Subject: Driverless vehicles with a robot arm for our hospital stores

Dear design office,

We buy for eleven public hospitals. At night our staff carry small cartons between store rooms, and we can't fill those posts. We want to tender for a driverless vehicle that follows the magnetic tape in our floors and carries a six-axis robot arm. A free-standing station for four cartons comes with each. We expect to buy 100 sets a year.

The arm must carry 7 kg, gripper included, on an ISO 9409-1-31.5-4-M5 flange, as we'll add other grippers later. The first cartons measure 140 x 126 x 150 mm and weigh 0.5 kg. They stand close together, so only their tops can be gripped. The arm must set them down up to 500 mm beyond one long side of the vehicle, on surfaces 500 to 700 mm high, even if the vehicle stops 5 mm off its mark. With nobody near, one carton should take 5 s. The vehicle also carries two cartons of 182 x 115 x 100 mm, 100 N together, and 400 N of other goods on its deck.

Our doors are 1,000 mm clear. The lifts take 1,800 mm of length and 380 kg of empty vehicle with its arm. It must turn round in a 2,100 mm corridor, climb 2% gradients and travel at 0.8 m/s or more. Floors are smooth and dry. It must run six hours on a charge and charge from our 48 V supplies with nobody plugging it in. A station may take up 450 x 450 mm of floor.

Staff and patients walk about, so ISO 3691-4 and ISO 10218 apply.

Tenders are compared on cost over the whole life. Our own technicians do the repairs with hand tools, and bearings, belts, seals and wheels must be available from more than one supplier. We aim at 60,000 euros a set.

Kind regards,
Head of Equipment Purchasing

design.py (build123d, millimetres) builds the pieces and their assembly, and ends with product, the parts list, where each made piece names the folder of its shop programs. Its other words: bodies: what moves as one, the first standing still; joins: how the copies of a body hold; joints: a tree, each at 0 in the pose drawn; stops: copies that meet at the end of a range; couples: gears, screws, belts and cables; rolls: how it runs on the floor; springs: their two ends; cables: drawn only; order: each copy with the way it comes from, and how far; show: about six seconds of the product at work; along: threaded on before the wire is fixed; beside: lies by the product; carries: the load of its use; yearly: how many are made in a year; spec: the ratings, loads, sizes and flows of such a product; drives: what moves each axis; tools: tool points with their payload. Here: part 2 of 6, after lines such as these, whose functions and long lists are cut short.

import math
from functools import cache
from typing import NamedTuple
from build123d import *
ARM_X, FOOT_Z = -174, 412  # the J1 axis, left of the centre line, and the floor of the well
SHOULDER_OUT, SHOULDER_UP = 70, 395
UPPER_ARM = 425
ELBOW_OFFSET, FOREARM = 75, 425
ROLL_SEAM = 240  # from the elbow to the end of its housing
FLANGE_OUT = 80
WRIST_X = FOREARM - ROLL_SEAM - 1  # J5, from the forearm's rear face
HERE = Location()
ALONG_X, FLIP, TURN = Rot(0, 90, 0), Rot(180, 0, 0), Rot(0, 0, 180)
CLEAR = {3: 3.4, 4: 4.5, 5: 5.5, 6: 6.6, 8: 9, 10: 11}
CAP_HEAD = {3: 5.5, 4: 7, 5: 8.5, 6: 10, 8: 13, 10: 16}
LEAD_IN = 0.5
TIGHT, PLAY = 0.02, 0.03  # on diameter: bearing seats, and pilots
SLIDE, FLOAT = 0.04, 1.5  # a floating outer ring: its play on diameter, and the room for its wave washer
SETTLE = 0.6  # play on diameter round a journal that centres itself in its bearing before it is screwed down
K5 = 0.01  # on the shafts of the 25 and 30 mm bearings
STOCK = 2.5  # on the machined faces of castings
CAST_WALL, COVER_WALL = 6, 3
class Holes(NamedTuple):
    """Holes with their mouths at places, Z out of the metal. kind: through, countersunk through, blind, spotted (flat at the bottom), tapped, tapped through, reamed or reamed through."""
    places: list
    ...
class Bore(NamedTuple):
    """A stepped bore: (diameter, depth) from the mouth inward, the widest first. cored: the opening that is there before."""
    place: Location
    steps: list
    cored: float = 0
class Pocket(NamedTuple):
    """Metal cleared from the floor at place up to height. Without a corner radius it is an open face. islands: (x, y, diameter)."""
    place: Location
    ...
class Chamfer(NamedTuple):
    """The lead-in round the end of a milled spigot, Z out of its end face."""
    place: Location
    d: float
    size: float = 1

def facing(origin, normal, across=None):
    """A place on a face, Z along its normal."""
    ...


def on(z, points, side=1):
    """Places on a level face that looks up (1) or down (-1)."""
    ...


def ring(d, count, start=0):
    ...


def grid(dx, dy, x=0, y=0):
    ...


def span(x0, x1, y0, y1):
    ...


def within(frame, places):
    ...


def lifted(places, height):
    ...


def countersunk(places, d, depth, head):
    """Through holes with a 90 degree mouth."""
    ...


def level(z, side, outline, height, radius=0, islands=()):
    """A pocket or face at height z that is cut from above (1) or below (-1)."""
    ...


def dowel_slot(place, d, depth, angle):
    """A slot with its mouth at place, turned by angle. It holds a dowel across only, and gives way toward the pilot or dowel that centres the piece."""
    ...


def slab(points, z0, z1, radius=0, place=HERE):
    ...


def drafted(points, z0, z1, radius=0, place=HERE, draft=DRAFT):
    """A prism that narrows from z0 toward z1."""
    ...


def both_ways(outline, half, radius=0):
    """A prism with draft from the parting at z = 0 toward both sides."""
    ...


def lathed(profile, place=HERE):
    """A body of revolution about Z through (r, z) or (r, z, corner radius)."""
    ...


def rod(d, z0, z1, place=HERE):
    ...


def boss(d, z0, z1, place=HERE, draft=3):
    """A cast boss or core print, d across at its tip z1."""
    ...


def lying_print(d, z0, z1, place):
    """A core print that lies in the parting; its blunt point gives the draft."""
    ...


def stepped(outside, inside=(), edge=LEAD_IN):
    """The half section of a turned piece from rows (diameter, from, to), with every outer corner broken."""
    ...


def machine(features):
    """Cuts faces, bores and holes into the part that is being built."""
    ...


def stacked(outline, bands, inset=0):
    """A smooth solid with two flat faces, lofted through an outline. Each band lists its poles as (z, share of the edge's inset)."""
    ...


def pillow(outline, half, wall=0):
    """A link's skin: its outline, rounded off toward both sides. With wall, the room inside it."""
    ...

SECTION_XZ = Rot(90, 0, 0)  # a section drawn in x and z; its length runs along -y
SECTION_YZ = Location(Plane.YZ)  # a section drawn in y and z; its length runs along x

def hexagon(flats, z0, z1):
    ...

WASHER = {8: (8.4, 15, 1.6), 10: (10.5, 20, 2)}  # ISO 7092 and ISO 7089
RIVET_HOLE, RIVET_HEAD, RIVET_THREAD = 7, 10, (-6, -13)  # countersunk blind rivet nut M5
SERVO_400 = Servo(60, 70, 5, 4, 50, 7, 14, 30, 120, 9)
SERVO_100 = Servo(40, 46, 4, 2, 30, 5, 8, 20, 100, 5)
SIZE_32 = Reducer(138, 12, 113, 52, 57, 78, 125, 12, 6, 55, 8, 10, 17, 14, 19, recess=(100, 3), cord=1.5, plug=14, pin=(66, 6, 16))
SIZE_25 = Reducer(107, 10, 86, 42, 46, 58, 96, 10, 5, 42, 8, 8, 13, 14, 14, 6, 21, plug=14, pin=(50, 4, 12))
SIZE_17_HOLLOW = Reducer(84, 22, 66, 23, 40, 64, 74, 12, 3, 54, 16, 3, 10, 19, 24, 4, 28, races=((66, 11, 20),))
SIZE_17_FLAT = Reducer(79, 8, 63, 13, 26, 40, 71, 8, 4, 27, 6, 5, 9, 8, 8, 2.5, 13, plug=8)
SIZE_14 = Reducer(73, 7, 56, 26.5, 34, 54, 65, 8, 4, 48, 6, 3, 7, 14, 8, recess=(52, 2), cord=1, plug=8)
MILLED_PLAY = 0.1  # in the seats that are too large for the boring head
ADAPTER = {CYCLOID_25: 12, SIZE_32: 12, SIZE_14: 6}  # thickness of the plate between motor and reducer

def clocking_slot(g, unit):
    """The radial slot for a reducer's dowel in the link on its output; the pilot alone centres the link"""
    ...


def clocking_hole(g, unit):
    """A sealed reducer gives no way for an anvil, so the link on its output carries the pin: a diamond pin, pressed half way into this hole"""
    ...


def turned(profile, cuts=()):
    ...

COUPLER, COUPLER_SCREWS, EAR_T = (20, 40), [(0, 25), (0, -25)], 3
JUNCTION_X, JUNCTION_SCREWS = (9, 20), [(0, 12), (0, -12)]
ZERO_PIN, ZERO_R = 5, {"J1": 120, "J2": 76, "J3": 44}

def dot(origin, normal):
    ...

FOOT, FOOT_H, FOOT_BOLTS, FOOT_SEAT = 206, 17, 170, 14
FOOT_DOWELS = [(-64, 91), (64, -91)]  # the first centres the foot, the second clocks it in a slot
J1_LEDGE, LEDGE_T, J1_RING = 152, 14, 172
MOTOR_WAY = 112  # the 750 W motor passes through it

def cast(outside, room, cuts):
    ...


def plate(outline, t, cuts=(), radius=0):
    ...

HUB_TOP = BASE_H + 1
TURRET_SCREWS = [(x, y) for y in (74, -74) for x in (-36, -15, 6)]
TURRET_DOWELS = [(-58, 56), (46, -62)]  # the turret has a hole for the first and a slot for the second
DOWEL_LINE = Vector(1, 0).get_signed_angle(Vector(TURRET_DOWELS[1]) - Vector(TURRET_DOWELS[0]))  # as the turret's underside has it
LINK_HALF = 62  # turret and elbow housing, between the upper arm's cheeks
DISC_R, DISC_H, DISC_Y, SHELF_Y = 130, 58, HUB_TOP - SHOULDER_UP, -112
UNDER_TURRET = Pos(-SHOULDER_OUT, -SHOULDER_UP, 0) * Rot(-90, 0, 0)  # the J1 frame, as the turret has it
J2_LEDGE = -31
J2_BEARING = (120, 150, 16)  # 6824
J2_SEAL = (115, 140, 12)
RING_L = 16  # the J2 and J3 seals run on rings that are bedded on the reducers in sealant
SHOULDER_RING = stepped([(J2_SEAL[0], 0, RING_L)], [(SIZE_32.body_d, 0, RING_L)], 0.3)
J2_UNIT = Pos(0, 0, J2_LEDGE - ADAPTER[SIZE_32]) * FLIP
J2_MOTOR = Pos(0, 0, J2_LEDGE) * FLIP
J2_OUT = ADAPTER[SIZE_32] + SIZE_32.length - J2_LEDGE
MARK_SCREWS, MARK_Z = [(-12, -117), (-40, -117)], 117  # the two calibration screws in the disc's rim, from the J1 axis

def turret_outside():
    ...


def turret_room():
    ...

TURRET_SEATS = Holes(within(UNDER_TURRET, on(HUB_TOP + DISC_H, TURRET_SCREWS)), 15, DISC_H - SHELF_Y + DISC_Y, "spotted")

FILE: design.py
TURRET_CUTS = [
    Pocket(facing((-SHOULDER_OUT, DISC_Y, 0), (0, -1, 0)), grid(270, 270), STOCK + 3.5),
    *(level(side * LINK_HALF, side, grid(172, 172), STOCK, 86) for side in (1, -1)),
    Bore(Pos(0, 0, -LINK_HALF) * FLIP, [(SIZE_32.flange_d + MILLED_PLAY, LINK_HALF + J2_LEDGE), (MOTOR_WAY, LINK_HALF + J2_LEDGE + LEDGE_T + 0.5)], MOTOR_WAY - 2 * STOCK),
    Bore(Pos(0, 0, LINK_HALF), [(J2_BEARING[1] + SLIDE, J2_BEARING[2] + FLOAT), (142, J2_BEARING[2] + 5.5)], 138),
    Holes(within(J2_MOTOR, on(0, SIZE_32.holes())), 6, LEDGE_T, "tapped through"),
    Holes(within(UNDER_TURRET, on(HUB_TOP, TURRET_SCREWS, -1)), CLEAR[8], DISC_H),
    Holes(within(UNDER_TURRET, on(HUB_TOP, TURRET_DOWELS[:1], -1)), 6, 12, "reamed"),
    dowel_slot(*within(UNDER_TURRET, on(HUB_TOP, TURRET_DOWELS[1:], -1)), 6, 12, DOWEL_LINE),
    level(-MARK_Z, -1, span(-SHOULDER_OUT - 49, -SHOULDER_OUT - 3, -124, -110), 15, 6.5),
    Holes(on(-MARK_Z, [(x - SHOULDER_OUT, y) for x, y in MARK_SCREWS], -1), 4, 10, "tapped"),
    Holes(within(UNDER_TURRET, on(HUB_TOP, [(-ZERO_R["J1"], 0)], -1)), ZERO_PIN, 48, "reamed through"),
    Holes(on(-LINK_HALF, [(0, ZERO_R["J2"])], -1), ZERO_PIN, 8, "reamed"),
]


def make_shoulder_ring():
    return turned(SHOULDER_RING)


def make_turret():
    return cast(turret_outside(), turret_room(), [*TURRET_CUTS, TURRET_SEATS])


# ---------------------------------------------------------------- upper arm and J3

CHEEK_OUTLINE = [(-92, -3, 30), (-80, -47, 30), (-44, -82, 30), (10, -94, 30), (90, -94, 30), (170, -94, 29), (258, -91, 27), (350, -82, 26), (425, -75, 26), (470, -59, 26), (496, -19, 26),
                 (496, 21, 26), (474, 55, 26), (435, 74, 26), (388, 70, 26), (320, 45, 26), (255, 30, 26), (200, 29, 27), (140, 40, 29), (72, 66, 30), (10, 89, 30), (-42, 82, 30), (-79, 45, 30)]
CHEEK_IN, CHEEK_FLOOR, CHEEK_PARTING, CHEEK_OUT = LINK_HALF + 2, 72, 69, 112
CHEEK_LEVELS = [(CHEEK_PARTING, 0), (94, 0.03), (CHEEK_OUT + STOCK, 0.27)]
COVER_SPLIT = 275  # the step in the cover is a seam, so that each half fits the printer
COVER_LEVELS = {"lower": [(CHEEK_OUT, 0.25), (120, 0.34), (127, 0.6), (128, 1)], "upper": [(CHEEK_OUT, 0.25), (117, 0.32), (122, 0.6), (123, 1)]}
COVER_SCREWS = {"lower": [(-74, 11), (87, 25), (74, -56), (258, 14), (261, -76)], "upper": [(486, 8), (356, 24), (298, 8), (345, -66)]}  # the end screw stands outside the J3 reducer
COVER_GRIP = 3
BRIDGE = [(144, -90), (262, -87), (262, -68), (218, -5), (193, 23), (171, 23), (144, -4)]
# The far cheek finds its place on the J2 bearing alone before the bridge bolts are tightened; two jacking screws lift it off again.
# The joint holds by friction: its faces are bare and dry, and its bolts, class 12.9 on hard washers, are tightened to 40 N m.
BRIDGE_BOLTS, JACKING = [(173, 10), (190, 10), (157, -77), (224, -73), (244, -72), (234, -56)], [(232, -40), (153, -13)]
BRIDGE_SEAT = WASHER[8][1] + 1
J3_CENTRES, J3_MOTOR_Y, J3_SEAT = 240, -42, 76
J3_SLOPE = math.degrees(math.asin(-J3_MOTOR_Y / J3_CENTRES))
J3_LINE = Pos(UPPER_ARM, 0, 0) * Rot(0, 0, J3_SLOPE) * Pos(-J3_CENTRES, 0, 0)  # at the motor, X toward the elbow
J3_MOTOR = J3_LINE * Pos(0, 0, -J3_SEAT) * Rot(0, 180, 0)
J3_UNIT = Pos(UPPER_ARM, 0, -J3_SEAT - SIZE_25.flange)
J3_OUT = J3_SEAT + SIZE_25.flange - SIZE_25.length
J3_PULLEY_Z = 95
J3_PLATE, J3_PLATE_T, J3_PLATE_SCREWS = (108, 64), 6, grid(92, 32)
# At either end of its slide the motor is 1.5 clear of its milled tunnel, and its caps and leads 3.5 clear of their cored way
J3_TUNNEL, J3_CAP_WAY, TUNNEL_SPLIT = (76, 73), span(-20, 15, 0, 42.5), -20
J3_BEARING, J3_SEAL = (60, 78, 10), (90, 110, 12)  # 6812
ELBOW_RING = stepped([(J3_SEAL[0], 0, RING_L)], [(SIZE_25.body_d, 0, RING_L)], 0.3)
ALL_COVER_SCREWS = COVER_SCREWS["lower"] + COVER_SCREWS["upper"]
FAR_SEAT = 76
J2_DATUM = 16  # reamed with the J3 bore, it locates the J2 pilot; through it the J2 motor's end screw is reached, so that the motor comes out with the arm in place
TOOLING_AT, CLAMP_SUNK = [(108, -24), (108, -66), (340, -30)], 4.5  # hold-down holes for the mill; in the far cheek the heads sink under the inner face
TOOLING = {side: Holes(on(side * z, TOOLING_AT, side), CLEAR[6], z - CHEEK_IN + STOCK) for side, z in ((1, FAR_SEAT), (-1, CHEEK_FLOOR))}
RELIEF_AT, RELIEF_D, RELIEF_Z = (111, -97), 28, 81  # in each cheek's lower inner edge; it clears the base's collar at J2's forward end
COLLAR_RELIEF = {side: level(side * RELIEF_Z, -side, grid(RELIEF_D, RELIEF_D, *RELIEF_AT), RELIEF_Z - CHEEK_IN + 0.5, RELIEF_D / 2) for side in (1, -1)}


def cheek(side, inner, *hubs):
    """One cheek as cast, its pocket toward the outside; inner is the level of its inner face."""
    top = CHEEK_OUT + STOCK
    with BuildPart() as hollow:
        add(stacked(CHEEK_OUTLINE, [[(side * CHEEK_FLOOR, 0.2), (side * (top + 1), 0.02)]], 13.5))
        add([boss(12, side * (CHEEK_FLOOR - 1), side * (top + 2), Pos(p), 2) for p in ALL_COVER_SCREWS], mode=Mode.SUBTRACT)
        for hub in hubs:
            add(hub, mode=Mode.SUBTRACT)
    with BuildPart() as part:
        add(stacked(CHEEK_OUTLINE, [[(side * inner, 0.1), (side * CHEEK_PARTING, 0)], [(side * z, share) for z, share in CHEEK_LEVELS]]))
        add(hollow.part, mode=Mode.SUBTRACT)
    return part.part


@cache
def upper_arm_outside():
    with BuildPart() as part:
        add(cheek(-1, CHEEK_IN, lathed([(0, 1 - CHEEK_FLOOR), (0, -CHEEK_OUT - STOCK), (46, -CHEEK_OUT - STOCK), (84, -95), (86, 1 - CHEEK_FLOOR)]),
                  drafted(span(-120, 72, -120, 120), 1 - CHEEK_FLOOR, -96)))
        add(drafted(span(76, 90, -6, 6), 1 - CHEEK_FLOOR, -94, place=Rot(0, 0, 16)))  # ties a cover screw's boss to the hub
        add(drafted(BRIDGE, -CHEEK_IN - 1, CHEEK_IN + STOCK, 8, draft=1.1))
        add(boss(108, -CHEEK_FLOOR + 1, -J3_SEAT - STOCK, Pos(UPPER_ARM, 0)))
        add(drafted(grid(J3_PLATE[0] + 2, J3_PLATE[1]), -CHEEK_FLOOR + 1, -J3_SEAT - STOCK, 8, J3_LINE, 3))
    return part.part


@cache
def upper_arm_room():
    """Three cores: the J2 reducer's recess, the J3 motor's tunnel and the J3 bore."""
    with BuildPart() as part:
        add([rod(SIZE_32.body_d, -93, -CHEEK_IN), boss(108, -CHEEK_IN - 1, -25)])
        add([rod(J3_TUNNEL[1] - 3, -J3_SEAT - STOCK, CHEEK_IN + STOCK, J3_LINE), slab(J3_CAP_WAY, -J3_SEAT - STOCK, CHEEK_IN + STOCK, 4, J3_LINE)])
        add([boss(52, CHEEK_IN, CHEEK_IN + 32, J3_LINE), boss(52, -J3_SEAT, -J3_SEAT - 30, J3_LINE)])
        add([rod(SIZE_25.body_d - 2 * STOCK, -J3_SEAT - STOCK, -CHEEK_IN, Pos(UPPER_ARM, 0)), boss(72, -J3_SEAT, -J3_SEAT - 30, Pos(UPPER_ARM, 0))])
    return part.part


def cover_seat(side):
    return [level(side * CHEEK_OUT, side, span(-100, 505, -100, 95), STOCK + 0.5), Holes(on(side * CHEEK_OUT, ALL_COVER_SCREWS, side), 4, 9, "tapped")]


UPPER_ARM_CUTS = [
    *cover_seat(-1),
    level(CHEEK_IN, 1, span(140, 268, -96, 30), STOCK + 0.5),
    COLLAR_RELIEF[-1],
    Bore(Pos(0, 0, -CHEEK_IN), [(J2_SEAL[1], J2_SEAL[2]), (SIZE_32.body_d + 5, J2_OUT - 4 - CHEEK_IN), (SIZE_32.output_d, J2_OUT - CHEEK_IN)]),
    Holes(on(-CHEEK_OUT, SIZE_32.out_holes(), -1), CLEAR[10], CHEEK_OUT - J2_OUT),
    Pocket(J3_MOTOR, grid(J3_PLATE[0] + 6, J3_PLATE[1] + 2), 40, 8.5),
    Pocket(J3_MOTOR * Pos(0, 0, -14), grid(66, 63), 14.5, 8.5),
    Pocket(J3_LINE * Pos(0, 0, TUNNEL_SPLIT + 0.5) * FLIP, grid(*J3_TUNNEL), CHEEK_OUT + TUNNEL_SPLIT + 1, J3_TUNNEL[1] / 2),
    Pocket(J3_LINE * Pos(0, 0, TUNNEL_SPLIT), grid(*J3_TUNNEL), CHEEK_IN - TUNNEL_SPLIT + 0.5, J3_TUNNEL[1] / 2),
    Holes(within(J3_MOTOR, on(0, J3_PLATE_SCREWS)), 5, 7.5, "tapped"),
    Pocket(Pos(UPPER_ARM, 0, -J3_SEAT) * FLIP, grid(109, 109), 38, 54.5),
    Bore(Pos(UPPER_ARM, 0, -J3_SEAT) * FLIP, [(SIZE_25.body_d, J3_SEAT - CHEEK_IN + 0.5)], SIZE_25.body_d - 2 * STOCK),
    Holes(within(J3_UNIT, on(SIZE_25.flange, SIZE_25.holes(), -1)), 5, J3_SEAT - CHEEK_IN, "tapped through"),
    Holes(on(CHEEK_IN, BRIDGE_BOLTS), 8, 21, "tapped"),
    clocking_slot(SIZE_32, J2_UNIT),
    Holes(on(-CHEEK_OUT, [(0, 0)], -1), J2_DATUM, CHEEK_OUT - J2_OUT + 2 * STOCK + 2, "reamed through"),
    Holes(on(-CHEEK_IN, [(ZERO_R["J2"], 0)]), ZERO_PIN, 38, "reamed through"),
]


def make_elbow_ring():
    return turned(ELBOW_RING)


def make_upper_arm():
    return cast(upper_arm_outside(), upper_arm_room(), [*UPPER_ARM_CUTS, TOOLING[-1]])


J2_JOURNAL, J3_JOURNAL = 108, 44  # their bores carry the cables
# The J3 journal is a piece of its own. It goes in last, through the cheek, with its bearing on it, so that only the near side fixes the distance from J2 to J3
JOURNAL_WAY, JOURNAL_FLANGE, JOURNAL_SCREWS = J3_BEARING[1] + 1, (104, 6), ring(92, 4, 45)
AT_J3 = Pos(UPPER_ARM, 0)
JOURNAL_TOP = FAR_SEAT + JOURNAL_FLANGE[1]
ELBOW_JOURNAL = stepped([(J3_BEARING[0] + TIGHT, LINK_HALF - J3_BEARING[2], LINK_HALF), (J3_BEARING[0] + 5, LINK_HALF, CHEEK_FLOOR), (JOURNAL_WAY - SETTLE, CHEEK_FLOOR, FAR_SEAT), (JOURNAL_FLANGE[0], FAR_SEAT, JOURNAL_TOP)],
                        [(J3_JOURNAL, LINK_HALF - J3_BEARING[2], JOURNAL_TOP)])
ELBOW_JOURNAL_CUTS = [Holes(on(JOURNAL_TOP, [*JOURNAL_SCREWS, (0, ZERO_R["J3"])]), CLEAR[6], JOURNAL_FLANGE[1])]
BOLT_PADS = [[(163, 0), (200, 0), (200, 21, 2), (163, 21, 2)], [(147, -84, 2), (167, -84, 2), (167, -67), (147, -67)],
             [(206, -84, 2), (264, -84, 2), (234, -36)]]  # under the bridge bolts; they run into the rim
CHEEK_PAD = span(121, 143, -62, 20)  # for the J3 motor's coupler and the earth screw
J3_COUPLER, CHEEK_EARTH = Pos(132, -10, FAR_SEAT), Pos(137, -55, FAR_SEAT) * Rot(0, 0, 135)


def make_elbow_journal():
    return turned(ELBOW_JOURNAL, ELBOW_JOURNAL_CUTS)


@cache
def far_cheek_outside():
    with BuildPart() as part:
        add(cheek(1, CHEEK_IN - STOCK))
        add(boss(J2_BEARING[0] + 2 * STOCK, CHEEK_IN, LINK_HALF - J2_BEARING[2] - STOCK, draft=2))
        add([boss(JOURNAL_FLANGE[0], CHEEK_FLOOR - 1, FAR_SEAT + STOCK, AT_J3), drafted(CHEEK_PAD, CHEEK_FLOOR - 1, FAR_SEAT + STOCK, 4, draft=3)])
        add([drafted(pad, CHEEK_FLOOR - 1, FAR_SEAT + STOCK, 9, draft=3) for pad in BOLT_PADS])
        add([boss(21, CHEEK_FLOOR - 1, FAR_SEAT, Pos(p)) for p in TOOLING_AT])
        add([boss(14, CHEEK_IN - STOCK - 1, CHEEK_IN + CLAMP_SUNK, Pos(p)) for p in TOOLING_AT], mode=Mode.SUBTRACT)
    return part.part


@cache
def far_cheek_room():
    with BuildPart() as part:
        for place, d, low in ((HERE, J2_JOURNAL - 2 * STOCK, LINK_HALF - J2_BEARING[2] - STOCK), (AT_J3, JOURNAL_WAY - 2 * STOCK, CHEEK_IN - STOCK), (J3_LINE * Pos(0, 14), 56, CHEEK_IN - STOCK)):
            add([rod(d, low, FAR_SEAT + STOCK if place is AT_J3 else CHEEK_FLOOR, place), boss(d - 6, low + 1, low - 28, place)])
    return part.part


CHEEK_PAD_HOLES = Holes([*within(J3_COUPLER, on(0, COUPLER_SCREWS)), CHEEK_EARTH], 4, 8.5, "tapped")
FAR_CHEEK_CUTS = [
    *cover_seat(1),
    level(LINK_HALF - J2_BEARING[2], -1, grid(132, 132), STOCK + 0.5),
    level(FAR_SEAT, 1, grid(JOURNAL_FLANGE[0] + 3, JOURNAL_FLANGE[0] + 3, UPPER_ARM), CHEEK_OUT - FAR_SEAT, (JOURNAL_FLANGE[0] + 3) / 2),
    level(FAR_SEAT, 1, span(119, 145, -64, 22), STOCK + 0.5, 6.5),
    level(LINK_HALF, -1, grid(156, 156), 20, 78, [(0, 0, J2_BEARING[0] + TIGHT)]),
    level(CHEEK_IN, -1, span(-112, 516, -112, 108), STOCK + 0.5, 11, [(0, 0, J2_BEARING[0] + 8)]),
    COLLAR_RELIEF[1],
    Bore(Pos(0, 0, CHEEK_FLOOR), [(J2_JOURNAL, CHEEK_FLOOR - LINK_HALF + J2_BEARING[2] + 0.5)], J2_JOURNAL - 2 * STOCK),
    Bore(Pos(UPPER_ARM, 0, FAR_SEAT), [(JOURNAL_WAY, FAR_SEAT - CHEEK_IN + 0.5)], JOURNAL_WAY - 2 * STOCK),
    Holes(within(AT_J3, on(FAR_SEAT, JOURNAL_SCREWS)), 6, FAR_SEAT - CHEEK_IN + STOCK, "tapped through"),
    Holes(on(CHEEK_OUT, BRIDGE_BOLTS), CLEAR[8], CHEEK_OUT - CHEEK_IN, sink=(BRIDGE_SEAT, CHEEK_OUT - FAR_SEAT)),
    Holes(on(CHEEK_IN, JACKING, -1), 6, CHEEK_FLOOR - CHEEK_IN, "tapped through"),
    Holes(on(CHEEK_IN, [(UPPER_ARM, ZERO_R["J3"])], -1), ZERO_PIN, CHEEK_FLOOR - CHEEK_IN, "reamed through"),
    Chamfer(Pos(0, 0, LINK_HALF - J2_BEARING[2]) * FLIP, J2_BEARING[0] + TIGHT),
]


def make_far_cheek():
    return cast(far_cheek_outside(), far_cheek_room(), [*FAR_CHEEK_CUTS, CHEEK_PAD_HOLES, TOOLING[1]])


def cover(skin, room, places, screw=4):
    """A shell with a sunk screw boss at each place on its seat."""
    with BuildPart() as hollow:
        add(room)
        add([rod(CAP_HEAD[screw] + 4.5, -2, 60, p) for p in places], mode=Mode.SUBTRACT)
    with BuildPart() as part:
        add(skin)
        add(hollow.part, mode=Mode.SUBTRACT)
        machine([Holes(lifted(places, 60), CLEAR[screw], 61, sink=(CAP_HEAD[screw] + 1, 60 - COVER_GRIP))])
    return part.part


@cache
def cheek_cover(which):
    levels = COVER_LEVELS[which]
    reach = (lambda wall: (-200, COVER_SPLIT - 0.25 - wall)) if which == "lower" else (lambda wall: (COVER_SPLIT + 0.25 + wall, 600))
    top = levels[-1][0]
    inside = [(CHEEK_OUT - 1 + (z - CHEEK_OUT) * (top - COVER_WALL - CHEEK_OUT + 1) / (top - CHEEK_OUT), share) for z, share in levels]
    skin = stacked(CHEEK_OUTLINE, [levels]) & slab(span(*reach(0), -200, 200), 0, 200)
    room = stacked(CHEEK_OUTLINE, [inside], COVER_WALL + 1) & slab(span(*reach(COVER_WALL), -200, 200), 0, 200)
    return cover(skin, room, on(CHEEK_OUT, COVER_SCREWS[which]))


def mirrored(shape):
    with BuildPart() as part:
        add(shape.mirror(Plane.XY))
    return part.part


def make_far_shoulder_cover():
    return cheek_cover("lower")


def make_far_elbow_cover():
    return cheek_cover("upper")


def make_near_shoulder_cover():
    return mirrored(cheek_cover("lower"))


def make_near_elbow_cover():
    return mirrored(cheek_cover("upper"))


def motor_plate_cuts(m, t, screws, screw):
    """The motor's pilot and screws, and the slots on which it slides to tighten the belt."""
    return [Bore(Pos(0, 0, t), [(m.pilot, t + 0.5)]), Holes(on(t, m.holes()), m.screw, t, "tapped through"),
            *(level(-0.5, 1, grid(CLEAR[screw] + 3, CLEAR[screw], x, y), t + 1, CLEAR[screw] / 2) for x, y in screws)]


J3_PLATE_CUTS = motor_plate_cuts(SERVO_400, J3_PLATE_T, J3_PLATE_SCREWS, 5)


def make_elbow_motor_plate():
    return plate(grid(*J3_PLATE), J3_PLATE_T, J3_PLATE_CUTS, 9)


# ---------------------------------------------------------------- elbow housing and J4

ELBOW_OUTLINE = [(-76, 10, 14), (-69, -32, 14), (-40, -64, 14), (4, -76, 14), (44, -62, 14), (72, -33, 24), (99, -9, 34), (131, 7, 27), (166, 15, 24), (203, 16, 24), (242, 14, 24), (290, 14, 24),
                 (335, 45, 20), (335, 108, 20), (290, 138, 24), (242, 138, 24), (192, 141, 25), (146, 146, 28), (100, 154, 32), (60, 159, 34), (22, 156, 32), (-13, 140, 26), (-33, 112, 22), (-46, 80, 18), (-65, 48, 15)]
HUMP_Y, HUMP_END = 126, 197  # the seat of the top cover
HUMP_SCREWS = [(x, z) for x, half in ((45, 43), (187, 26)) for z in (half, -half)]
HUMP_REAR = {(22, 156): (20, 158, 32), (-13, 140): (-19, 146, 26), (-33, 112): (-36, 114, 22)}  # where the cover stands proud of the housing
HATCH = (-4, 177, 32)  # from, to, half width
J4_LEDGE, J4_CENTRES, J4_SEAL = 190, 42, (70, 90, 7)
J4_UNIT = Pos(J4_LEDGE, ELBOW_OFFSET, 0) * ALONG_X
J4_MOTOR_X, J4_PULLEY_X = 152, 164.5
J4_MOTOR = facing((J4_MOTOR_X, ELBOW_OFFSET + J4_CENTRES, 0), (1, 0, 0))
BRACKET_T, EAR_Y, EAR_HALF, EAR_SCREW, SHIM = 10, (-2.5, 5), 46, 40, 0.5
EAR_SEAT = ELBOW_OFFSET + J4_CENTRES + EAR_Y[0] - SHIM
J4_OUT = J4_LEDGE + SIZE_17_HOLLOW.length
ELBOW_WEB = 10
CREASE_Y, FACET_ANGLE, ELBOW_HUB = 42, 25, 156  # under a straight crease each flank leans in, as far as the round hub
CHUCKING = 6  # the far boss is cast so much higher, for the jaws of the first set-up
TOP = lambda y: facing((0, y, 0), (0, 1, 0))  # a level seat on a link; its own Y runs toward -Z
JUNCTION, ELBOW_EARTH = TOP(HUMP_Y) * Pos(HATCH[0] - 7, 8), TOP(HUMP_Y) * Pos(HATCH[0] - 7, -20)  # on the ledge behind the hatch


@cache
def elbow_skin():
    return pillow(ELBOW_OUTLINE, LINK_HALF - 1)


def facets(wall=0):
    """What lies outside the two leaning faces; with wall, outside their inner sides."""
    slope, z = math.tan(math.radians(FACET_ANGLE)), LINK_HALF - 1 - wall / math.cos(math.radians(FACET_ANGLE))
    wedge = slab([(CREASE_Y + 20, z + 20 * slope), (CREASE_Y - 90, z + 20 * slope), (CREASE_Y - 90, z - 90 * slope)], 20, ROLL_SEAM + 10, place=SECTION_YZ) - boss(ELBOW_HUB - 2 * wall, 0, 80)
    return [wedge, wedge.mirror(Plane.XY)]


@cache
def elbow_outside():
    with BuildPart() as part:
        add(elbow_skin())
        add(both_ways([(-110, -110), (ROLL_SEAM + STOCK + 1, -110), (ROLL_SEAM + STOCK + 1, 170), (HUMP_END - STOCK - 1, 170), (HUMP_END - STOCK - 1, HUMP_Y + STOCK + 1), (-110, HUMP_Y + STOCK + 1)], 70), mode=Mode.INTERSECT)
        add(facets(), mode=Mode.SUBTRACT)
        add([boss(116, side * 45, side * (LINK_HALF + more)) for side, more in ((1, CHUCKING), (-1, STOCK))])
    return part.part


@cache
def elbow_room():
    axis = Pos(0, ELBOW_OFFSET, 0) * ALONG_X
    with BuildPart() as part:
        add(pillow(ELBOW_OUTLINE, LINK_HALF - 1, CAST_WALL))
        add(slab([(-110, -110), (HATCH[1] + 3, -110), (HATCH[1] + 3, 98), (134, 98), (120, HUMP_Y - 15), (-110, HUMP_Y - 15)], -70, 70), mode=Mode.INTERSECT)
        add([rod(122, -70, -42), rod(103, -70, -J3_OUT + ELBOW_WEB + STOCK), rod(94, LINK_HALF - J3_BEARING[2] - 4, 70)], mode=Mode.SUBTRACT)
        add(facets(CAST_WALL), mode=Mode.SUBTRACT)
        add(both_ways(span(HATCH[0], HATCH[1], 90, HUMP_Y + 40), HATCH[2], 5))
        add([rod(85, -LINK_HALF - STOCK, -J3_OUT - 3 - STOCK), boss(95, J3_SEAL[2] - LINK_HALF - STOCK, -LINK_HALF - 32), rod(53, -LINK_HALF, -J3_OUT - STOCK), rod(26, -LINK_HALF, 0)])
        add([rod(66, 30, LINK_HALF + CHUCKING), boss(60, LINK_HALF, LINK_HALF + 32)])
        add([rod(51, 170, ROLL_SEAM, axis), lying_print(SIZE_17_HOLLOW.flange_d - 2 * STOCK, J4_LEDGE + STOCK, ROLL_SEAM + 36, axis)])
    return part.part


J4_SEAT_HOLES = Holes(within(J4_UNIT, on(0, SIZE_17_HOLLOW.holes())), SIZE_17_HOLLOW.screw, 14, "tapped through")
J3_SEATS = Holes(on(ELBOW_WEB + STOCK + 0.5 - J3_OUT, SIZE_25.out_holes()), WASHER[8][1] + 2, STOCK + 0.5, "spotted")
ELBOW_DOT = dot((ROLL_SEAM - 4, 14, 0), (0, -1, 0))
ELBOW_CUTS = [
    *(level(side * LINK_HALF, side, grid(124, 124), more + 0.5) for side, more in ((1, CHUCKING), (-1, STOCK))),
    Pocket(facing((ROLL_SEAM, ELBOW_OFFSET, 0), (1, 0, 0)), grid(136, 136), CHUCKING + 0.5),
    Pocket(TOP(HUMP_Y), span(-50, HUMP_END, -80, 80), 18, 11),
    Pocket(TOP(EAR_SEAT), span(J4_MOTOR_X - 4, J4_MOTOR_X + BRACKET_T + 4, -EAR_HALF - 3, EAR_HALF + 3), 12.5, 4.5),
    Bore(Pos(0, 0, -LINK_HALF) * FLIP, [(J3_SEAL[1], J3_SEAL[2]), (J3_SEAL[0] + 4, LINK_HALF - J3_OUT - 3), (SIZE_25.output_d, LINK_HALF - J3_OUT)], 26),
    Bore(Pos(0, 0, LINK_HALF), [(J3_BEARING[1] + SLIDE, J3_BEARING[2] + FLOAT), (71, J3_BEARING[2] + 4.5)], 66),
    Bore(Pos(ROLL_SEAM, ELBOW_OFFSET, 0) * ALONG_X, [(J4_SEAL[1], J4_SEAL[2]), (SIZE_17_HOLLOW.flange_d, ROLL_SEAM - J4_LEDGE), (56, ROLL_SEAM - HATCH[1] + 0.5)], 51),
    Holes(on(-J3_OUT, SIZE_25.out_holes(), -1), CLEAR[8], ELBOW_WEB + STOCK),
    clocking_hole(SIZE_25, Pos(-UPPER_ARM, 0) * J3_UNIT),
    Holes(on(LINK_HALF, [(0, ZERO_R["J3"])]), ZERO_PIN, 6, "reamed"),
    Holes(within(TOP(HUMP_Y), on(0, HUMP_SCREWS)), 4, 9, "tapped"),
    Holes([*within(JUNCTION, on(0, JUNCTION_SCREWS)), ELBOW_EARTH], 4, 9, "tapped"),
    Holes(within(TOP(EAR_SEAT), on(0, [(J4_MOTOR_X + BRACKET_T / 2, z) for z in (EAR_SCREW, -EAR_SCREW)])), 4, 10, "tapped"),
]


def make_elbow_housing():
    return cast(elbow_outside(), elbow_room(), [*ELBOW_CUTS, J3_SEATS, J4_SEAT_HOLES, ELBOW_DOT])


def make_hump_cover():
    skin = pillow([HUMP_REAR.get(p[:2], p) for p in ELBOW_OUTLINE], LINK_HALF - 1) & slab(span(-100, HUMP_END - 0.4, HUMP_Y, 200), -70, 70)
    room = pillow(ELBOW_OUTLINE, LINK_HALF - 1, COVER_WALL) & slab(span(-100, HUMP_END - 0.4 - COVER_WALL, HUMP_Y - 1, 200), -70, 70)
    return cover(skin, room, within(TOP(HUMP_Y), on(0, HUMP_SCREWS)))


# In the J4 motor's frame X points up. Thicker or thinner shims under the ears set the belt.
BRACKET_OUTLINE = [(-20, -22, 3), (EAR_Y[0], -22, 3.5), (EAR_Y[0], -EAR_HALF, 1), (EAR_Y[1], -EAR_HALF, 1), (EAR_Y[1], -22, 3.5), (21, -22, 3)]
BRACKET_OUTLINE += [(x, -y, r) for x, y, r in BRACKET_OUTLINE[::-1]]
BRACKET_CUTS = [*motor_plate_cuts(SERVO_100, BRACKET_T, [], 4), Holes([facing((EAR_Y[1], y, BRACKET_T / 2), (1, 0, 0)) for y in (EAR_SCREW, -EAR_SCREW)], CLEAR[4], EAR_Y[1] - EAR_Y[0])]


def make_roll_motor_bracket():
    return plate(BRACKET_OUTLINE, BRACKET_T, BRACKET_CUTS)


# The guard tube turns with the forearm and keeps the harness off J4's fast shaft, 1 mm inside it. It is drawn in the reducer's frame
GUARD_D, GUARD_BORE, GUARD_FLANGE, GUARD_REAR = 17, 14, (24, 2), -36
GUARD_TUBE = stepped([(GUARD_D, GUARD_REAR, SIZE_17_HOLLOW.cup()[1]), (SIZE_17_HOLLOW.centre - 0.05, SIZE_17_HOLLOW.cup()[1], SIZE_17_HOLLOW.length),
                      (GUARD_FLANGE[0] - 0.2, SIZE_17_HOLLOW.length, SIZE_17_HOLLOW.length + GUARD_FLANGE[1])], [(GUARD_BORE, GUARD_REAR, SIZE_17_HOLLOW.length + GUARD_FLANGE[1])])


def make_guard_tube():
    return turned(GUARD_TUBE)


# ---------------------------------------------------------------- forearm and J5

FORE_OUTLINE = [(-50, -61, 20), (0, -61, 22), (45, -60, 22), (95, -59, 20), (150, -59, 16), (186, -58, 13), (215, -50, 12), (235, -30, 12), (241, -3, 12), (231, 26, 12), (206, 47, 12),
                (170, 58, 14), (127, 64, 20), (83, 67, 24), (41, 66, 24), (0, 63, 24), (-50, 62, 20), (-90, 32, 16), (-90, -32, 16)]
FORE_HALF, FORE_SEAT, FORK_HALF, CROTCH = 77, 51, 41, 104
FORE_RAMP = [(2, 60), (20, 72), (46, FORE_HALF + 1)]  # the covers' rear ends: x, half width
FORE_SCREWS = [(11, 46), (135, 50), (233, -10), (131, -47), (11, -46)]
FORE_WEB, SPIGOT = 10, ROLL_SEAM + 1 - J4_OUT
J4_HEADS_R = 31  # the web is faced so far out for the output's screws
J5_CENTRES, J5_PULLEY_Z = 126, 63
J5_MOTOR = Pos(WRIST_X - J5_CENTRES, 0, -FORE_SEAT) * Rot(0, 180, 0)
J5_UNIT = Pos(WRIST_X, 0, -FORE_SEAT - SIZE_17_FLAT.flange)
J5_OUT = FORE_SEAT + SIZE_17_FLAT.flange - SIZE_17_FLAT.length
J5_PLATE, J5_PLATE_T, J5_PLATE_SCREWS = (46, 80), 5, grid(26, 68)
J5_BEARING, J5_SEAL = (30, 42, 7), (SIZE_17_FLAT.output_d, 52, 5)  # 6806
TRUNNION_WAY, TRUNNION_T, TRUNNION_SCREWS = 44, 4, ring(54, 4, 45)
PLUG_D = 63  # the driver reaches the J4 screws through it
AIR_BLOCK, AIR_BLOCK_X, AIR_BLOCK_Y, AIR_BLOCK_SCREWS = (46, 28, 15), 64, -57, [(-17, 0), (17, 0)]
UNDER_FORE = facing((AIR_BLOCK_X, AIR_BLOCK_Y, 0), (0, -1, 0))
FORE_PAD, FORE_PAD_HALF = span(14, 38, -67, -52), 14  # the pad behind the air block
J4_SLEEVE = (J4_SEAL[0] - 0.5, J4_SEAL[0], 10)  # the seal's track
WRIST_HALF = 39
J6_COUPLER, FORE_EARTH = Pos(124, 0, FORE_SEAT), Pos(109, -36, FORE_SEAT)  # under the far cover


@cache
def forearm_skin():
    return pillow(FORE_OUTLINE, FORE_HALF)


@cache
def forearm_outside():
    with BuildPart() as part:
        add(forearm_skin())
        add(both_ways(span(-STOCK - 1, 260, -90, 90), FORE_SEAT + STOCK), mode=Mode.INTERSECT)
        add(lying_print(J4_SEAL[0] + 2 * STOCK, 0, -SPIGOT - 3, ALONG_X))
        add(both_ways(FORE_PAD, FORE_PAD_HALF, 3))
    return part.part


@cache
def forearm_room():
    x = WRIST_X - J5_CENTRES
    with BuildPart() as part:
        add(slab(span(FORE_WEB + STOCK, CROTCH - 8, -47, 55), -FORE_SEAT + 10, FORE_SEAT - 9, 8))
        add(drafted(span(18, CROTCH - 10, -40, 40), FORE_SEAT - 11, FORE_SEAT + 30, 8))
        add(drafted(span(x - 23, x + 23, -24, 28), -FORE_SEAT + 12, -FORE_SEAT - 28, 4))
        add(both_ways(span(CROTCH - 1, 270, -90, 95), FORK_HALF, 4))
        add(rod(PLUG_D, CROTCH - 10, CROTCH + 2, ALONG_X))
    return part.part


FOREARM_CUTS = [
    *(level(side * FORE_SEAT, side, span(-8, 246, -66, 70), STOCK + 0.5) for side in (1, -1)),
    Pocket(facing((-SPIGOT - 2, 0, 0), (-1, 0, 0)), grid(J4_SEAL[0] + 12, J4_SEAL[0] + 12), 5),
    Pocket(facing((0, 0, 0), (-1, 0, 0)), grid(160, 140), SPIGOT + 2.5, 11, ((0, 0, J4_SLEEVE[0] + TIGHT),)),
    Chamfer(facing((-SPIGOT - 2, 0, 0), (-1, 0, 0)), J4_SLEEVE[0] + TIGHT),
    Bore(facing((-SPIGOT - 2, 0, 0), (-1, 0, 0)), [(SIZE_17_HOLLOW.output_d, 2), (GUARD_FLANGE[0], 2 + GUARD_FLANGE[1]), (18, SPIGOT + FORE_WEB + 5)]),
    level(-J4_HEADS_R, 1, span(FORE_WEB, 30, -J4_HEADS_R - 8, J4_HEADS_R + 8), J4_HEADS_R + FORE_SEAT + 0.5, 8.5),
    Pocket(UNDER_FORE, grid(AIR_BLOCK[0] + 6, AIR_BLOCK[1] + 6), 5, 5.5),
    Bore(Pos(WRIST_X, 0, -FORE_SEAT) * FLIP, [(SIZE_17_FLAT.body_d, FORE_SEAT - FORK_HALF - J5_SEAL[2] + 0.5), (J5_SEAL[1], FORE_SEAT - FORK_HALF + 0.5)]),
    Bore(Pos(WRIST_X, 0, FORE_SEAT), [(TRUNNION_WAY, FORE_SEAT - FORK_HALF + 0.5)]),
    Holes(within(Pos(-SPIGOT, 0, 0) * ALONG_X, on(0, SIZE_17_HOLLOW.out_holes(), -1)), CLEAR[SIZE_17_HOLLOW.out_screw], SPIGOT + FORE_WEB),
    Holes(within(J5_UNIT, on(SIZE_17_FLAT.flange, SIZE_17_FLAT.holes(), -1)) + within(J5_MOTOR, on(0, J5_PLATE_SCREWS)), 4, FORE_SEAT - FORK_HALF, "tapped through"),
    Holes([*within(Pos(WRIST_X, 0), on(FORE_SEAT, TRUNNION_SCREWS)), *within(J6_COUPLER, on(0, COUPLER_SCREWS)), FORE_EARTH], 4, FORE_SEAT - FORK_HALF, "tapped through"),
    *(Holes(on(side * FORE_SEAT, FORE_SCREWS, side), 3, 6.5, "tapped") for side in (1, -1)),
    Holes(within(UNDER_FORE, on(0, AIR_BLOCK_SCREWS)), 4, 10, "tapped through"),
    Holes([UNDER_FORE], 12, 10),
]

FOREARM_DOTS = [dot((4, -61, 0), (0, -1, 0)), dot((239.3, 0, FORK_HALF + 4), (1, 0, 0))]


def make_forearm():
    return cast(forearm_outside(), forearm_room(), FOREARM_CUTS + FOREARM_DOTS)


@cache
def forearm_cover():
    def ramp(wall):
        (x0, z0), (x1, z1), (x2, z2) = FORE_RAMP
        return slab([(x0 + wall, FORE_SEAT - bool(wall)), (260, FORE_SEAT - bool(wall)), (260, z2), (x2 + wall, z2), (x1 + wall / 2, z1 - wall, 25), (x0 + wall, z0 - wall, 4)], -90, 90, place=SECTION_XZ)

    return cover(forearm_skin() & ramp(0), pillow(FORE_OUTLINE, FORE_HALF, COVER_WALL) & ramp(COVER_WALL), on(FORE_SEAT, FORE_SCREWS), 3)


def make_far_forearm_cover():
    return forearm_cover()


def make_near_forearm_cover():
    return mirrored(forearm_cover())


J5_PLATE_CUTS = motor_plate_cuts(SERVO_100, J5_PLATE_T, J5_PLATE_SCREWS, 4)


def make_wrist_motor_plate():
    return plate(grid(*J5_PLATE), J5_PLATE_T, J5_PLATE_CUTS, 4)


# The reducer alone locates the wrist. The trunnion goes in with its bearing on it; the outer ring slides in the wrist, against a wave washer.
TRUNNION = stepped([(J5_BEARING[0] + K5, WRIST_HALF - J5_BEARING[2], WRIST_HALF), (33, WRIST_HALF, FORK_HALF + 1), (TRUNNION_WAY - SETTLE, FORK_HALF + 1, FORE_SEAT), (63, FORE_SEAT, FORE_SEAT + TRUNNION_T)],
                   [(22, WRIST_HALF - J5_BEARING[2], FORE_SEAT + TRUNNION_T)])
TRUNNION_CUTS = [Holes(on(FORE_SEAT + TRUNNION_T, TRUNNION_SCREWS), CLEAR[4], TRUNNION_T)]


def make_trunnion():
    return turned(TRUNNION, TRUNNION_CUTS)


def make_air_block():
    """The outlet for the tool's air line."""
    with BuildPart() as part:
        add(slab(grid(*AIR_BLOCK[:2]), 0, AIR_BLOCK[2], 4))
        add(rod(10, AIR_BLOCK[2], AIR_BLOCK[2] + 7))
        machine([Holes(on(AIR_BLOCK[2], AIR_BLOCK_SCREWS), CLEAR[4], AIR_BLOCK[2], sink=(7.5, 7)), Holes(on(AIR_BLOCK[2] + 7, [(0, 0)]), 2.5, 30)])
    return part.part


# ---------------------------------------------------------------- wrist, J6 and tool

WRIST_R, WRIST_BACK, WRIST_FRONT, WRIST_WALL = 41, -38, 76, 26
J6_LEDGE, J6_SEAL = 30, (60, 75, 8)
J6_SEAL_SEAT = WRIST_FRONT - J6_SEAL[2] - LEAD_IN
J6_UNIT = Pos(0, 0, J6_LEDGE + ADAPTER[SIZE_14])
J6_MOTOR = Pos(0, 0, J6_LEDGE) * Rot(0, 0, 90)
J6_OUT = J6_LEDGE + ADAPTER[SIZE_14] + SIZE_14.length
CAP_SCREWS = [(0, 29), (0, -29)]
WRIST_SIDE = {side: facing((side * WRIST_HALF, 0, 0), (side, 0, 0), (0, 0, 1)) for side in (1, -1)}
WRIST_PROFILE = [(0, WRIST_BACK), (36, WRIST_BACK), (WRIST_R, -12), (WRIST_R, WRIST_FRONT - 1), (WRIST_R - 1, WRIST_FRONT),
                 (J6_SEAL[1] / 2 + LEAD_IN, WRIST_FRONT), (J6_SEAL[1] / 2, WRIST_FRONT - LEAD_IN), (J6_SEAL[1] / 2, J6_SEAL_SEAT),
                 (SIZE_14.flange_d / 2 + 0.3, J6_SEAL_SEAT), (SIZE_14.flange_d / 2, J6_SEAL_SEAT - 0.3), (SIZE_14.flange_d / 2, J6_LEDGE), (0, J6_LEDGE)]
J6_SEAT_HOLES = Holes(on(J6_LEDGE, SIZE_14.holes()), 4, 8.5, "tapped")
WRIST_DOTS = [dot((-WRIST_HALF, 0, 60), (-1, 0, 0)), dot((0, WRIST_R, WRIST_FRONT - 4), (0, 1, 0))]
WRIST_CUTS = [
    *(Pocket(WRIST_SIDE[side], span(WRIST_BACK, WRIST_FRONT + 2, -16, 16), 2.5) for side in (1, -1)),
    level(J6_LEDGE + 0.5, -1, span(-27, WRIST_WALL, -22, 22), J6_LEDGE - WRIST_BACK + 0.5, 6.5),
    Bore(WRIST_SIDE[1], [(SIZE_17_FLAT.output_d, WRIST_HALF - J5_OUT)]),
    Bore(WRIST_SIDE[-1], [(J5_BEARING[1] + SLIDE / 2, J5_BEARING[2] + FLOAT), (36, 13)]),
    Holes(within(WRIST_SIDE[1], on(J5_OUT - WRIST_HALF, SIZE_17_FLAT.out_holes())), CLEAR[5], J5_OUT - WRIST_WALL),
    Holes(on(WRIST_BACK, CAP_SCREWS, -1), 3, 7, "tapped"),
]


def make_wrist_housing():
    return turned(WRIST_PROFILE, [*WRIST_CUTS, J6_SEAT_HOLES, *WRIST_DOTS])


def make_wrist_cap():
    dome = lambda wall: lathed([(0, WRIST_BACK + bool(wall)), (36 - wall, WRIST_BACK + bool(wall)), (32 - wall, -55 + wall, 10 - wall), (0, -55 + wall)])
    return cover(dome(0), dome(COVER_WALL), on(WRIST_BACK, CAP_SCREWS, -1), 3)


# The tool face is ISO 9409-1-31.5-4-M5: 40 pilot, 20 H7 recess, 5 H7 pin hole.
ISO_SCREWS, ISO_PIN, ISO_PILOT = ring(31.5, 4, 45), [(0, 15.75)], 40
FLANGE_SKIRT = 4  # it reaches back round the reducer's output, so that the seal's lip has its track
TOOL_FLANGE = stepped([(SIZE_14.centre - 0.02, J6_OUT - 2, J6_OUT), (SIZE_14.output_d + 0.4, J6_OUT, J6_OUT - FLANGE_SKIRT), (J6_SEAL[0], J6_OUT - FLANGE_SKIRT, WRIST_FRONT), (ISO_PILOT, WRIST_FRONT, FLANGE_OUT)], [(SIZE_14.plug + 2, J6_OUT - 2, FLANGE_OUT - 4), (20, FLANGE_OUT - 4, FLANGE_OUT)], 0.3)
TOOL_FLANGE_CUTS = [
    Holes(on(WRIST_FRONT, SIZE_14.out_holes()), CLEAR[3], WRIST_FRONT - J6_OUT, sink=(6, 3.2)),
    Holes(on(FLANGE_OUT, ISO_SCREWS), 5, FLANGE_OUT - J6_OUT, "tapped through"),
    Holes(on(FLANGE_OUT, ISO_PIN), 5, FLANGE_OUT - J6_OUT, "reamed through"),
    dot((0, 26, WRIST_FRONT), (0, 0, 1)),
]


def make_tool_flange():
    return turned(TOOL_FLANGE, TOOL_FLANGE_CUTS)


# The gripper's label says 0.5 kg until its cups have held more in a swing test; it isn't drawn
NECK_D, NECK_END, TOOL_GRIP = 20, 60, 12
BODY_D, BODY_Z = 42, (43, 102)
TOOL_PLATE, TOOL_PLATE_T, STEM_Y, CUP_Z, CUP_H = (140, 38), 10, 35, 194, 12
TOOL_PLATE_SCREWS = [(0, 12), (0, -12)]
NECK_SCREW_Z, PORT_Z = 52, 70
NECK_FLAT, WING_SCREW = facing((0, NECK_D / 2 - 1, NECK_SCREW_Z), (0, 1, 0)), 16
TOOL_ADAPTER = [(ISO_PILOT / 2 + 0.02, -3), (36.5, -3), (37, -2.5), (37, 9), (36, 10), (27, 10), (26, 25), (21, 31), (NECK_D / 2 - 0.01, 31), (NECK_D / 2 - 0.01, NECK_END - 1), (NECK_D / 2 - 1, NECK_END), (0, NECK_END), (0, 0), (ISO_PILOT / 2 + 0.02, 0)]
TOOL_ADAPTER_CUTS = [
    Holes(on(31, ISO_SCREWS), CLEAR[5], 31, sink=(9.5, 31 - TOOL_GRIP)),
    Holes(on(0, ISO_PIN, -1), 5, 7, "reamed"),
    Pocket(NECK_FLAT, grid(24, 9), 1.5, 3.5),
]
TOOL_BODY = stepped([(BODY_D, *BODY_Z)], [(NECK_D, BODY_Z[0], NECK_END), (0, NECK_END, BODY_Z[1])], 1)
PORTS = [facing((x * (BODY_D / 2 - 1.5), y * (BODY_D / 2 - 1.5), PORT_Z), (x, y, 0), (0, 0, 1)) for x, y in ((0, -1), (1, 0), (-1, 0))]
TOOL_BODY_CUTS = [
    *(Holes(lifted([p], 1.5), 5, 9, "tapped", (11, 1.5)) for p in PORTS),
    Holes([PORTS[0]], 4.2, BODY_D / 2, "blind"),
    Holes([PORTS[1]], 4.2, BODY_D - 3),
    Holes([facing((0, BODY_D / 2, NECK_SCREW_Z), (0, 1, 0))], 6, (BODY_D - NECK_D) / 2 + 1, "tapped through"),
    Holes(on(BODY_Z[1], TOOL_PLATE_SCREWS), 5, 10, "tapped"),
]
STEMS = [(STEM_Y, 0), (-STEM_Y, 0)]
TOOL_PLATE_CUTS = [Holes(on(TOOL_PLATE_T, TOOL_PLATE_SCREWS), CLEAR[5], TOOL_PLATE_T), Holes(on(TOOL_PLATE_T, STEMS), 10, TOOL_PLATE_T, "tapped through")]
STEM_L = CUP_Z - CUP_H - BODY_Z[1] - TOOL_PLATE_T


def make_tool_adapter():
    return turned(TOOL_ADAPTER, TOOL_ADAPTER_CUTS)


def make_tool_body():
    return turned(TOOL_BODY, TOOL_BODY_CUTS)


def make_tool_plate():
    return plate(grid(*TOOL_PLATE), TOOL_PLATE_T, TOOL_PLATE_CUTS, 6)


def make_neck_screw():
    """A wing screw; its wings stand along the tool."""
    with BuildPart() as part:
        add([lathed(stepped([(6, -WING_SCREW, 0)])), rod(13, 0, 14)])
        add(slab([(-6, 6), (6, 6), (14, 14, 3), (14, 25, 4), (-14, 25, 4), (-14, 14, 3)], -3, 3, place=SECTION_YZ))
    return part.part


def make_suction_stem():
    with BuildPart() as part:
        add([rod(10, -TOOL_PLATE_T, 0), rod(7, -TOOL_PLATE_T - 8, 0), hexagon(15, 0, 6), rod(12, 6, STEM_L), rod(7, STEM_L, STEM_L + 5)])
        add(rod(2.5, -20, 100), mode=Mode.SUBTRACT)
    return part.part


def make_suction_cup():
    return turned([(3.5, 0), (7, 0), (7, 5), (15, CUP_H - 1), (15, CUP_H), (13.5, CUP_H), (3.5, 6)])


def make_air_fitting():
    with BuildPart() as part:
        add([rod(5, -5, 0), hexagon(9, 0, 6), rod(10, 6, 15)])
        add(rod(2.5, -5, 15), mode=Mode.SUBTRACT)
    return part.part


ELBOW_REACH, ELBOW_LEG = STEM_Y - BODY_D / 2 + 1.5, 13


def make_air_elbow():
    """A swivel elbow; its push-in leg points along +X."""
    leg = Pos(0, 0, ELBOW_REACH) * ALONG_X
    with BuildPart() as part:
        add([rod(5, -5, 0), hexagon(9, 0, 6), rod(8, 6, ELBOW_REACH), rod(10, -5, ELBOW_LEG, leg)])
        add([rod(2.5, -5, ELBOW_REACH), rod(2.6, -2, ELBOW_LEG, leg)], mode=Mode.SUBTRACT)
    return part.part


def carton(x, y, z):
    with BuildPart() as part:
        add(slab(grid(x, y), 0, z, 2))
    return part.part


# ---------------------------------------------------------------- frame

HALF_W, SKIN = 400, 1.5  # the body's half width, and its sheet
TUBE, TUBE_WALL = 40, 3
FRAME_X = HALF_W - SKIN - TUBE / 2  # the side tubes' middle
CROSS = 2 * FRAME_X - TUBE
LOW_Z, FLOOR_Z, TOP_Z, END_TOP = 93, 113, 533, 265  # the low tubes' middle and top; the tops of the frame and of its ends
END_Y, POST_Y, MID_Y, FLOOR_YS = 638, 325, 110, (190, 400)
ARM_PLATE, ARM_PLATE_T, DRIVE_PLATE_Z, DRIVE_PLATE_T = 270, 20, 230, 8
SKIRT_SCREWS, DECK_SCREWS, FLOOR_SCREWS, WALL_SCREWS = (-520, -170, 170, 520), (-260, 0, 260), (-345, 345), (-300, -100, 100, 300)
DECK_SCREW_X, WALL_SCREW_Z, COVER_SCREW_Z, COVER_SCREW_Y = 369, 245, (245, 470), 9
SENSOR_SCREWS, CHARGE_X, CHARGE_SCREWS = (-70, 70), 150, (-52, 52)
JACK_Y, JACK_WAY = 560, 25  # the floor jacks' rods pass through the side rails
FLANK_Y, FLANK_SCREWS = -218, (-50, 50)  # a scanner stands on each side rail
HOOD_SOCKET_X, HOOD_SOCKET_SCREWS = 100, (-26, 26)
RESERVE_X, RESERVE_SCREWS = 215, (-60, 60)  # the reserve battery stands on the front wall tube


def wall_holes(spots, normal):
    """Holes for rivet nuts in one wall of a tube that lies along X; spots are (along, across)."""
    face = facing(tuple(TUBE / 2 * v for v in normal), normal)
    return countersunk(within(face, on(0, spots)), RIVET_HOLE, TUBE_WALL, RIVET_HEAD)


SIDE_RAIL = (2 * END_Y + TUBE, [wall_holes([(x, 0) for x in SKIRT_SCREWS], (0, -1, 0)), wall_holes([(FLANK_Y + x, 0) for x in FLANK_SCREWS], (0, 0, 1)), Holes(on(TUBE / 2, [(JACK_Y, 0), (-JACK_Y, 0)]), JACK_WAY, TUBE)])
CROSS_TUBE = (CROSS, [])
FLOOR_TUBE = (CROSS, [wall_holes([(x, 0) for x in FLOOR_SCREWS], (0, 0, 1))])
BUMPER_TUBE = (CROSS, [wall_holes([(x, 0) for x in (*SENSOR_SCREWS, *(CHARGE_X + x for x in CHARGE_SCREWS))], (0, 0, -1))])
WALL_TUBE = (CROSS, [wall_holes([(x, 0) for x in WALL_SCREWS], (0, -1, 0)), wall_holes([(HOOD_SOCKET_X + x, 0) for x in HOOD_SOCKET_SCREWS] + [(RESERVE_X + x, 0) for x in RESERVE_SCREWS], (0, 0, 1))])
ARM_TUBE = (CROSS + 2 * TUBE, [])
TOP_RAIL = (2 * POST_Y + TUBE, [wall_holes([(x, DECK_SCREW_X - FRAME_X) for x in DECK_SCREWS], (0, 0, 1))])
CORNER_POST = (END_TOP - FLOOR_Z, [wall_holes([(COVER_SCREW_Z[0] - (END_TOP + FLOOR_Z) / 2, 0)], (0, 0, 1))])
MAIN_POST = (TOP_Z - TUBE - FLOOR_Z, [wall_holes([(z - (TOP_Z - TUBE + FLOOR_Z) / 2, y) for z in COVER_SCREW_Z for y in (COVER_SCREW_Y, -COVER_SCREW_Y)], (0, 0, 1))])
MID_POST = (FOOT_Z - ARM_PLATE_T - TUBE - FLOOR_Z, [])


def tube(length, cuts):
    with BuildPart() as part:
        with BuildSketch(Plane.YZ):
            RectangleRounded(TUBE, TUBE, 4)
            RectangleRounded(TUBE - 2 * TUBE_WALL, TUBE - 2 * TUBE_WALL, 1, mode=Mode.SUBTRACT)
        extrude(amount=length / 2, both=True)
        machine(cuts)
    return part.part


def make_side_rail():
    return tube(*SIDE_RAIL)


def make_cross_tube():
    return tube(*CROSS_TUBE)


def make_floor_tube():
    return tube(*FLOOR_TUBE)


def make_bumper_tube():
    return tube(*BUMPER_TUBE)


def make_wall_tube():
    return tube(*WALL_TUBE)


def make_arm_tube():
    return tube(*ARM_TUBE)


def make_top_rail():
    return tube(*TOP_RAIL)


def make_corner_post():
    return tube(*CORNER_POST)


def make_main_post():
    return tube(*MAIN_POST)


def make_mid_post():
    return tube(*MID_POST)


WELL_SCREWS, EARTH_AT = grid(240, 120), (120, 0)
ARM_PLATE_CUTS = [
    Holes(on(ARM_PLATE_T, grid(FOOT_BOLTS, FOOT_BOLTS)), 10, ARM_PLATE_T, "tapped through"),
    Holes(on(ARM_PLATE_T, FOOT_DOWELS), 8, ARM_PLATE_T, "reamed through"),
    Holes(on(ARM_PLATE_T, WELL_SCREWS), 5, 10, "tapped"),
    Holes(on(ARM_PLATE_T, [EARTH_AT]), 6, ARM_PLATE_T, "tapped through"),
]


def make_arm_plate():
    return plate(grid(ARM_PLATE, ARM_PLATE + 10), ARM_PLATE_T, ARM_PLATE_CUTS, 10)


# ---------------------------------------------------------------- running gear

TRACK, WHEEL_D, WHEEL_W = 560, 200, 50
CARRIAGE_X, CARRIAGE = 225, (74, 190, 50)  # its middle; its height, length and thickness
GUIDE_Y, GUIDE_D, GUIDE_LOW, DROOP, BUMP = 70, 16, 52, 8, 12
BUSH_D, BUSH_FLANGE = 22, 3
AXLE_BEARING, AXLE_FLANGE, WHEEL_SCREWS = (25, 47, 12), 12, ring(54, 6)  # 6005
GEARMOTOR_SCREWS, GEARBOX_L, GEARBOX_PILOT = grid(44, 78), 68, (50, 6)
CASTER_X, CASTER_Y, CASTER_H, CASTER_D, CASTER_TRAIL, CASTER_SCREWS = 265, 519, 128, 100, 34, grid(60, 80)
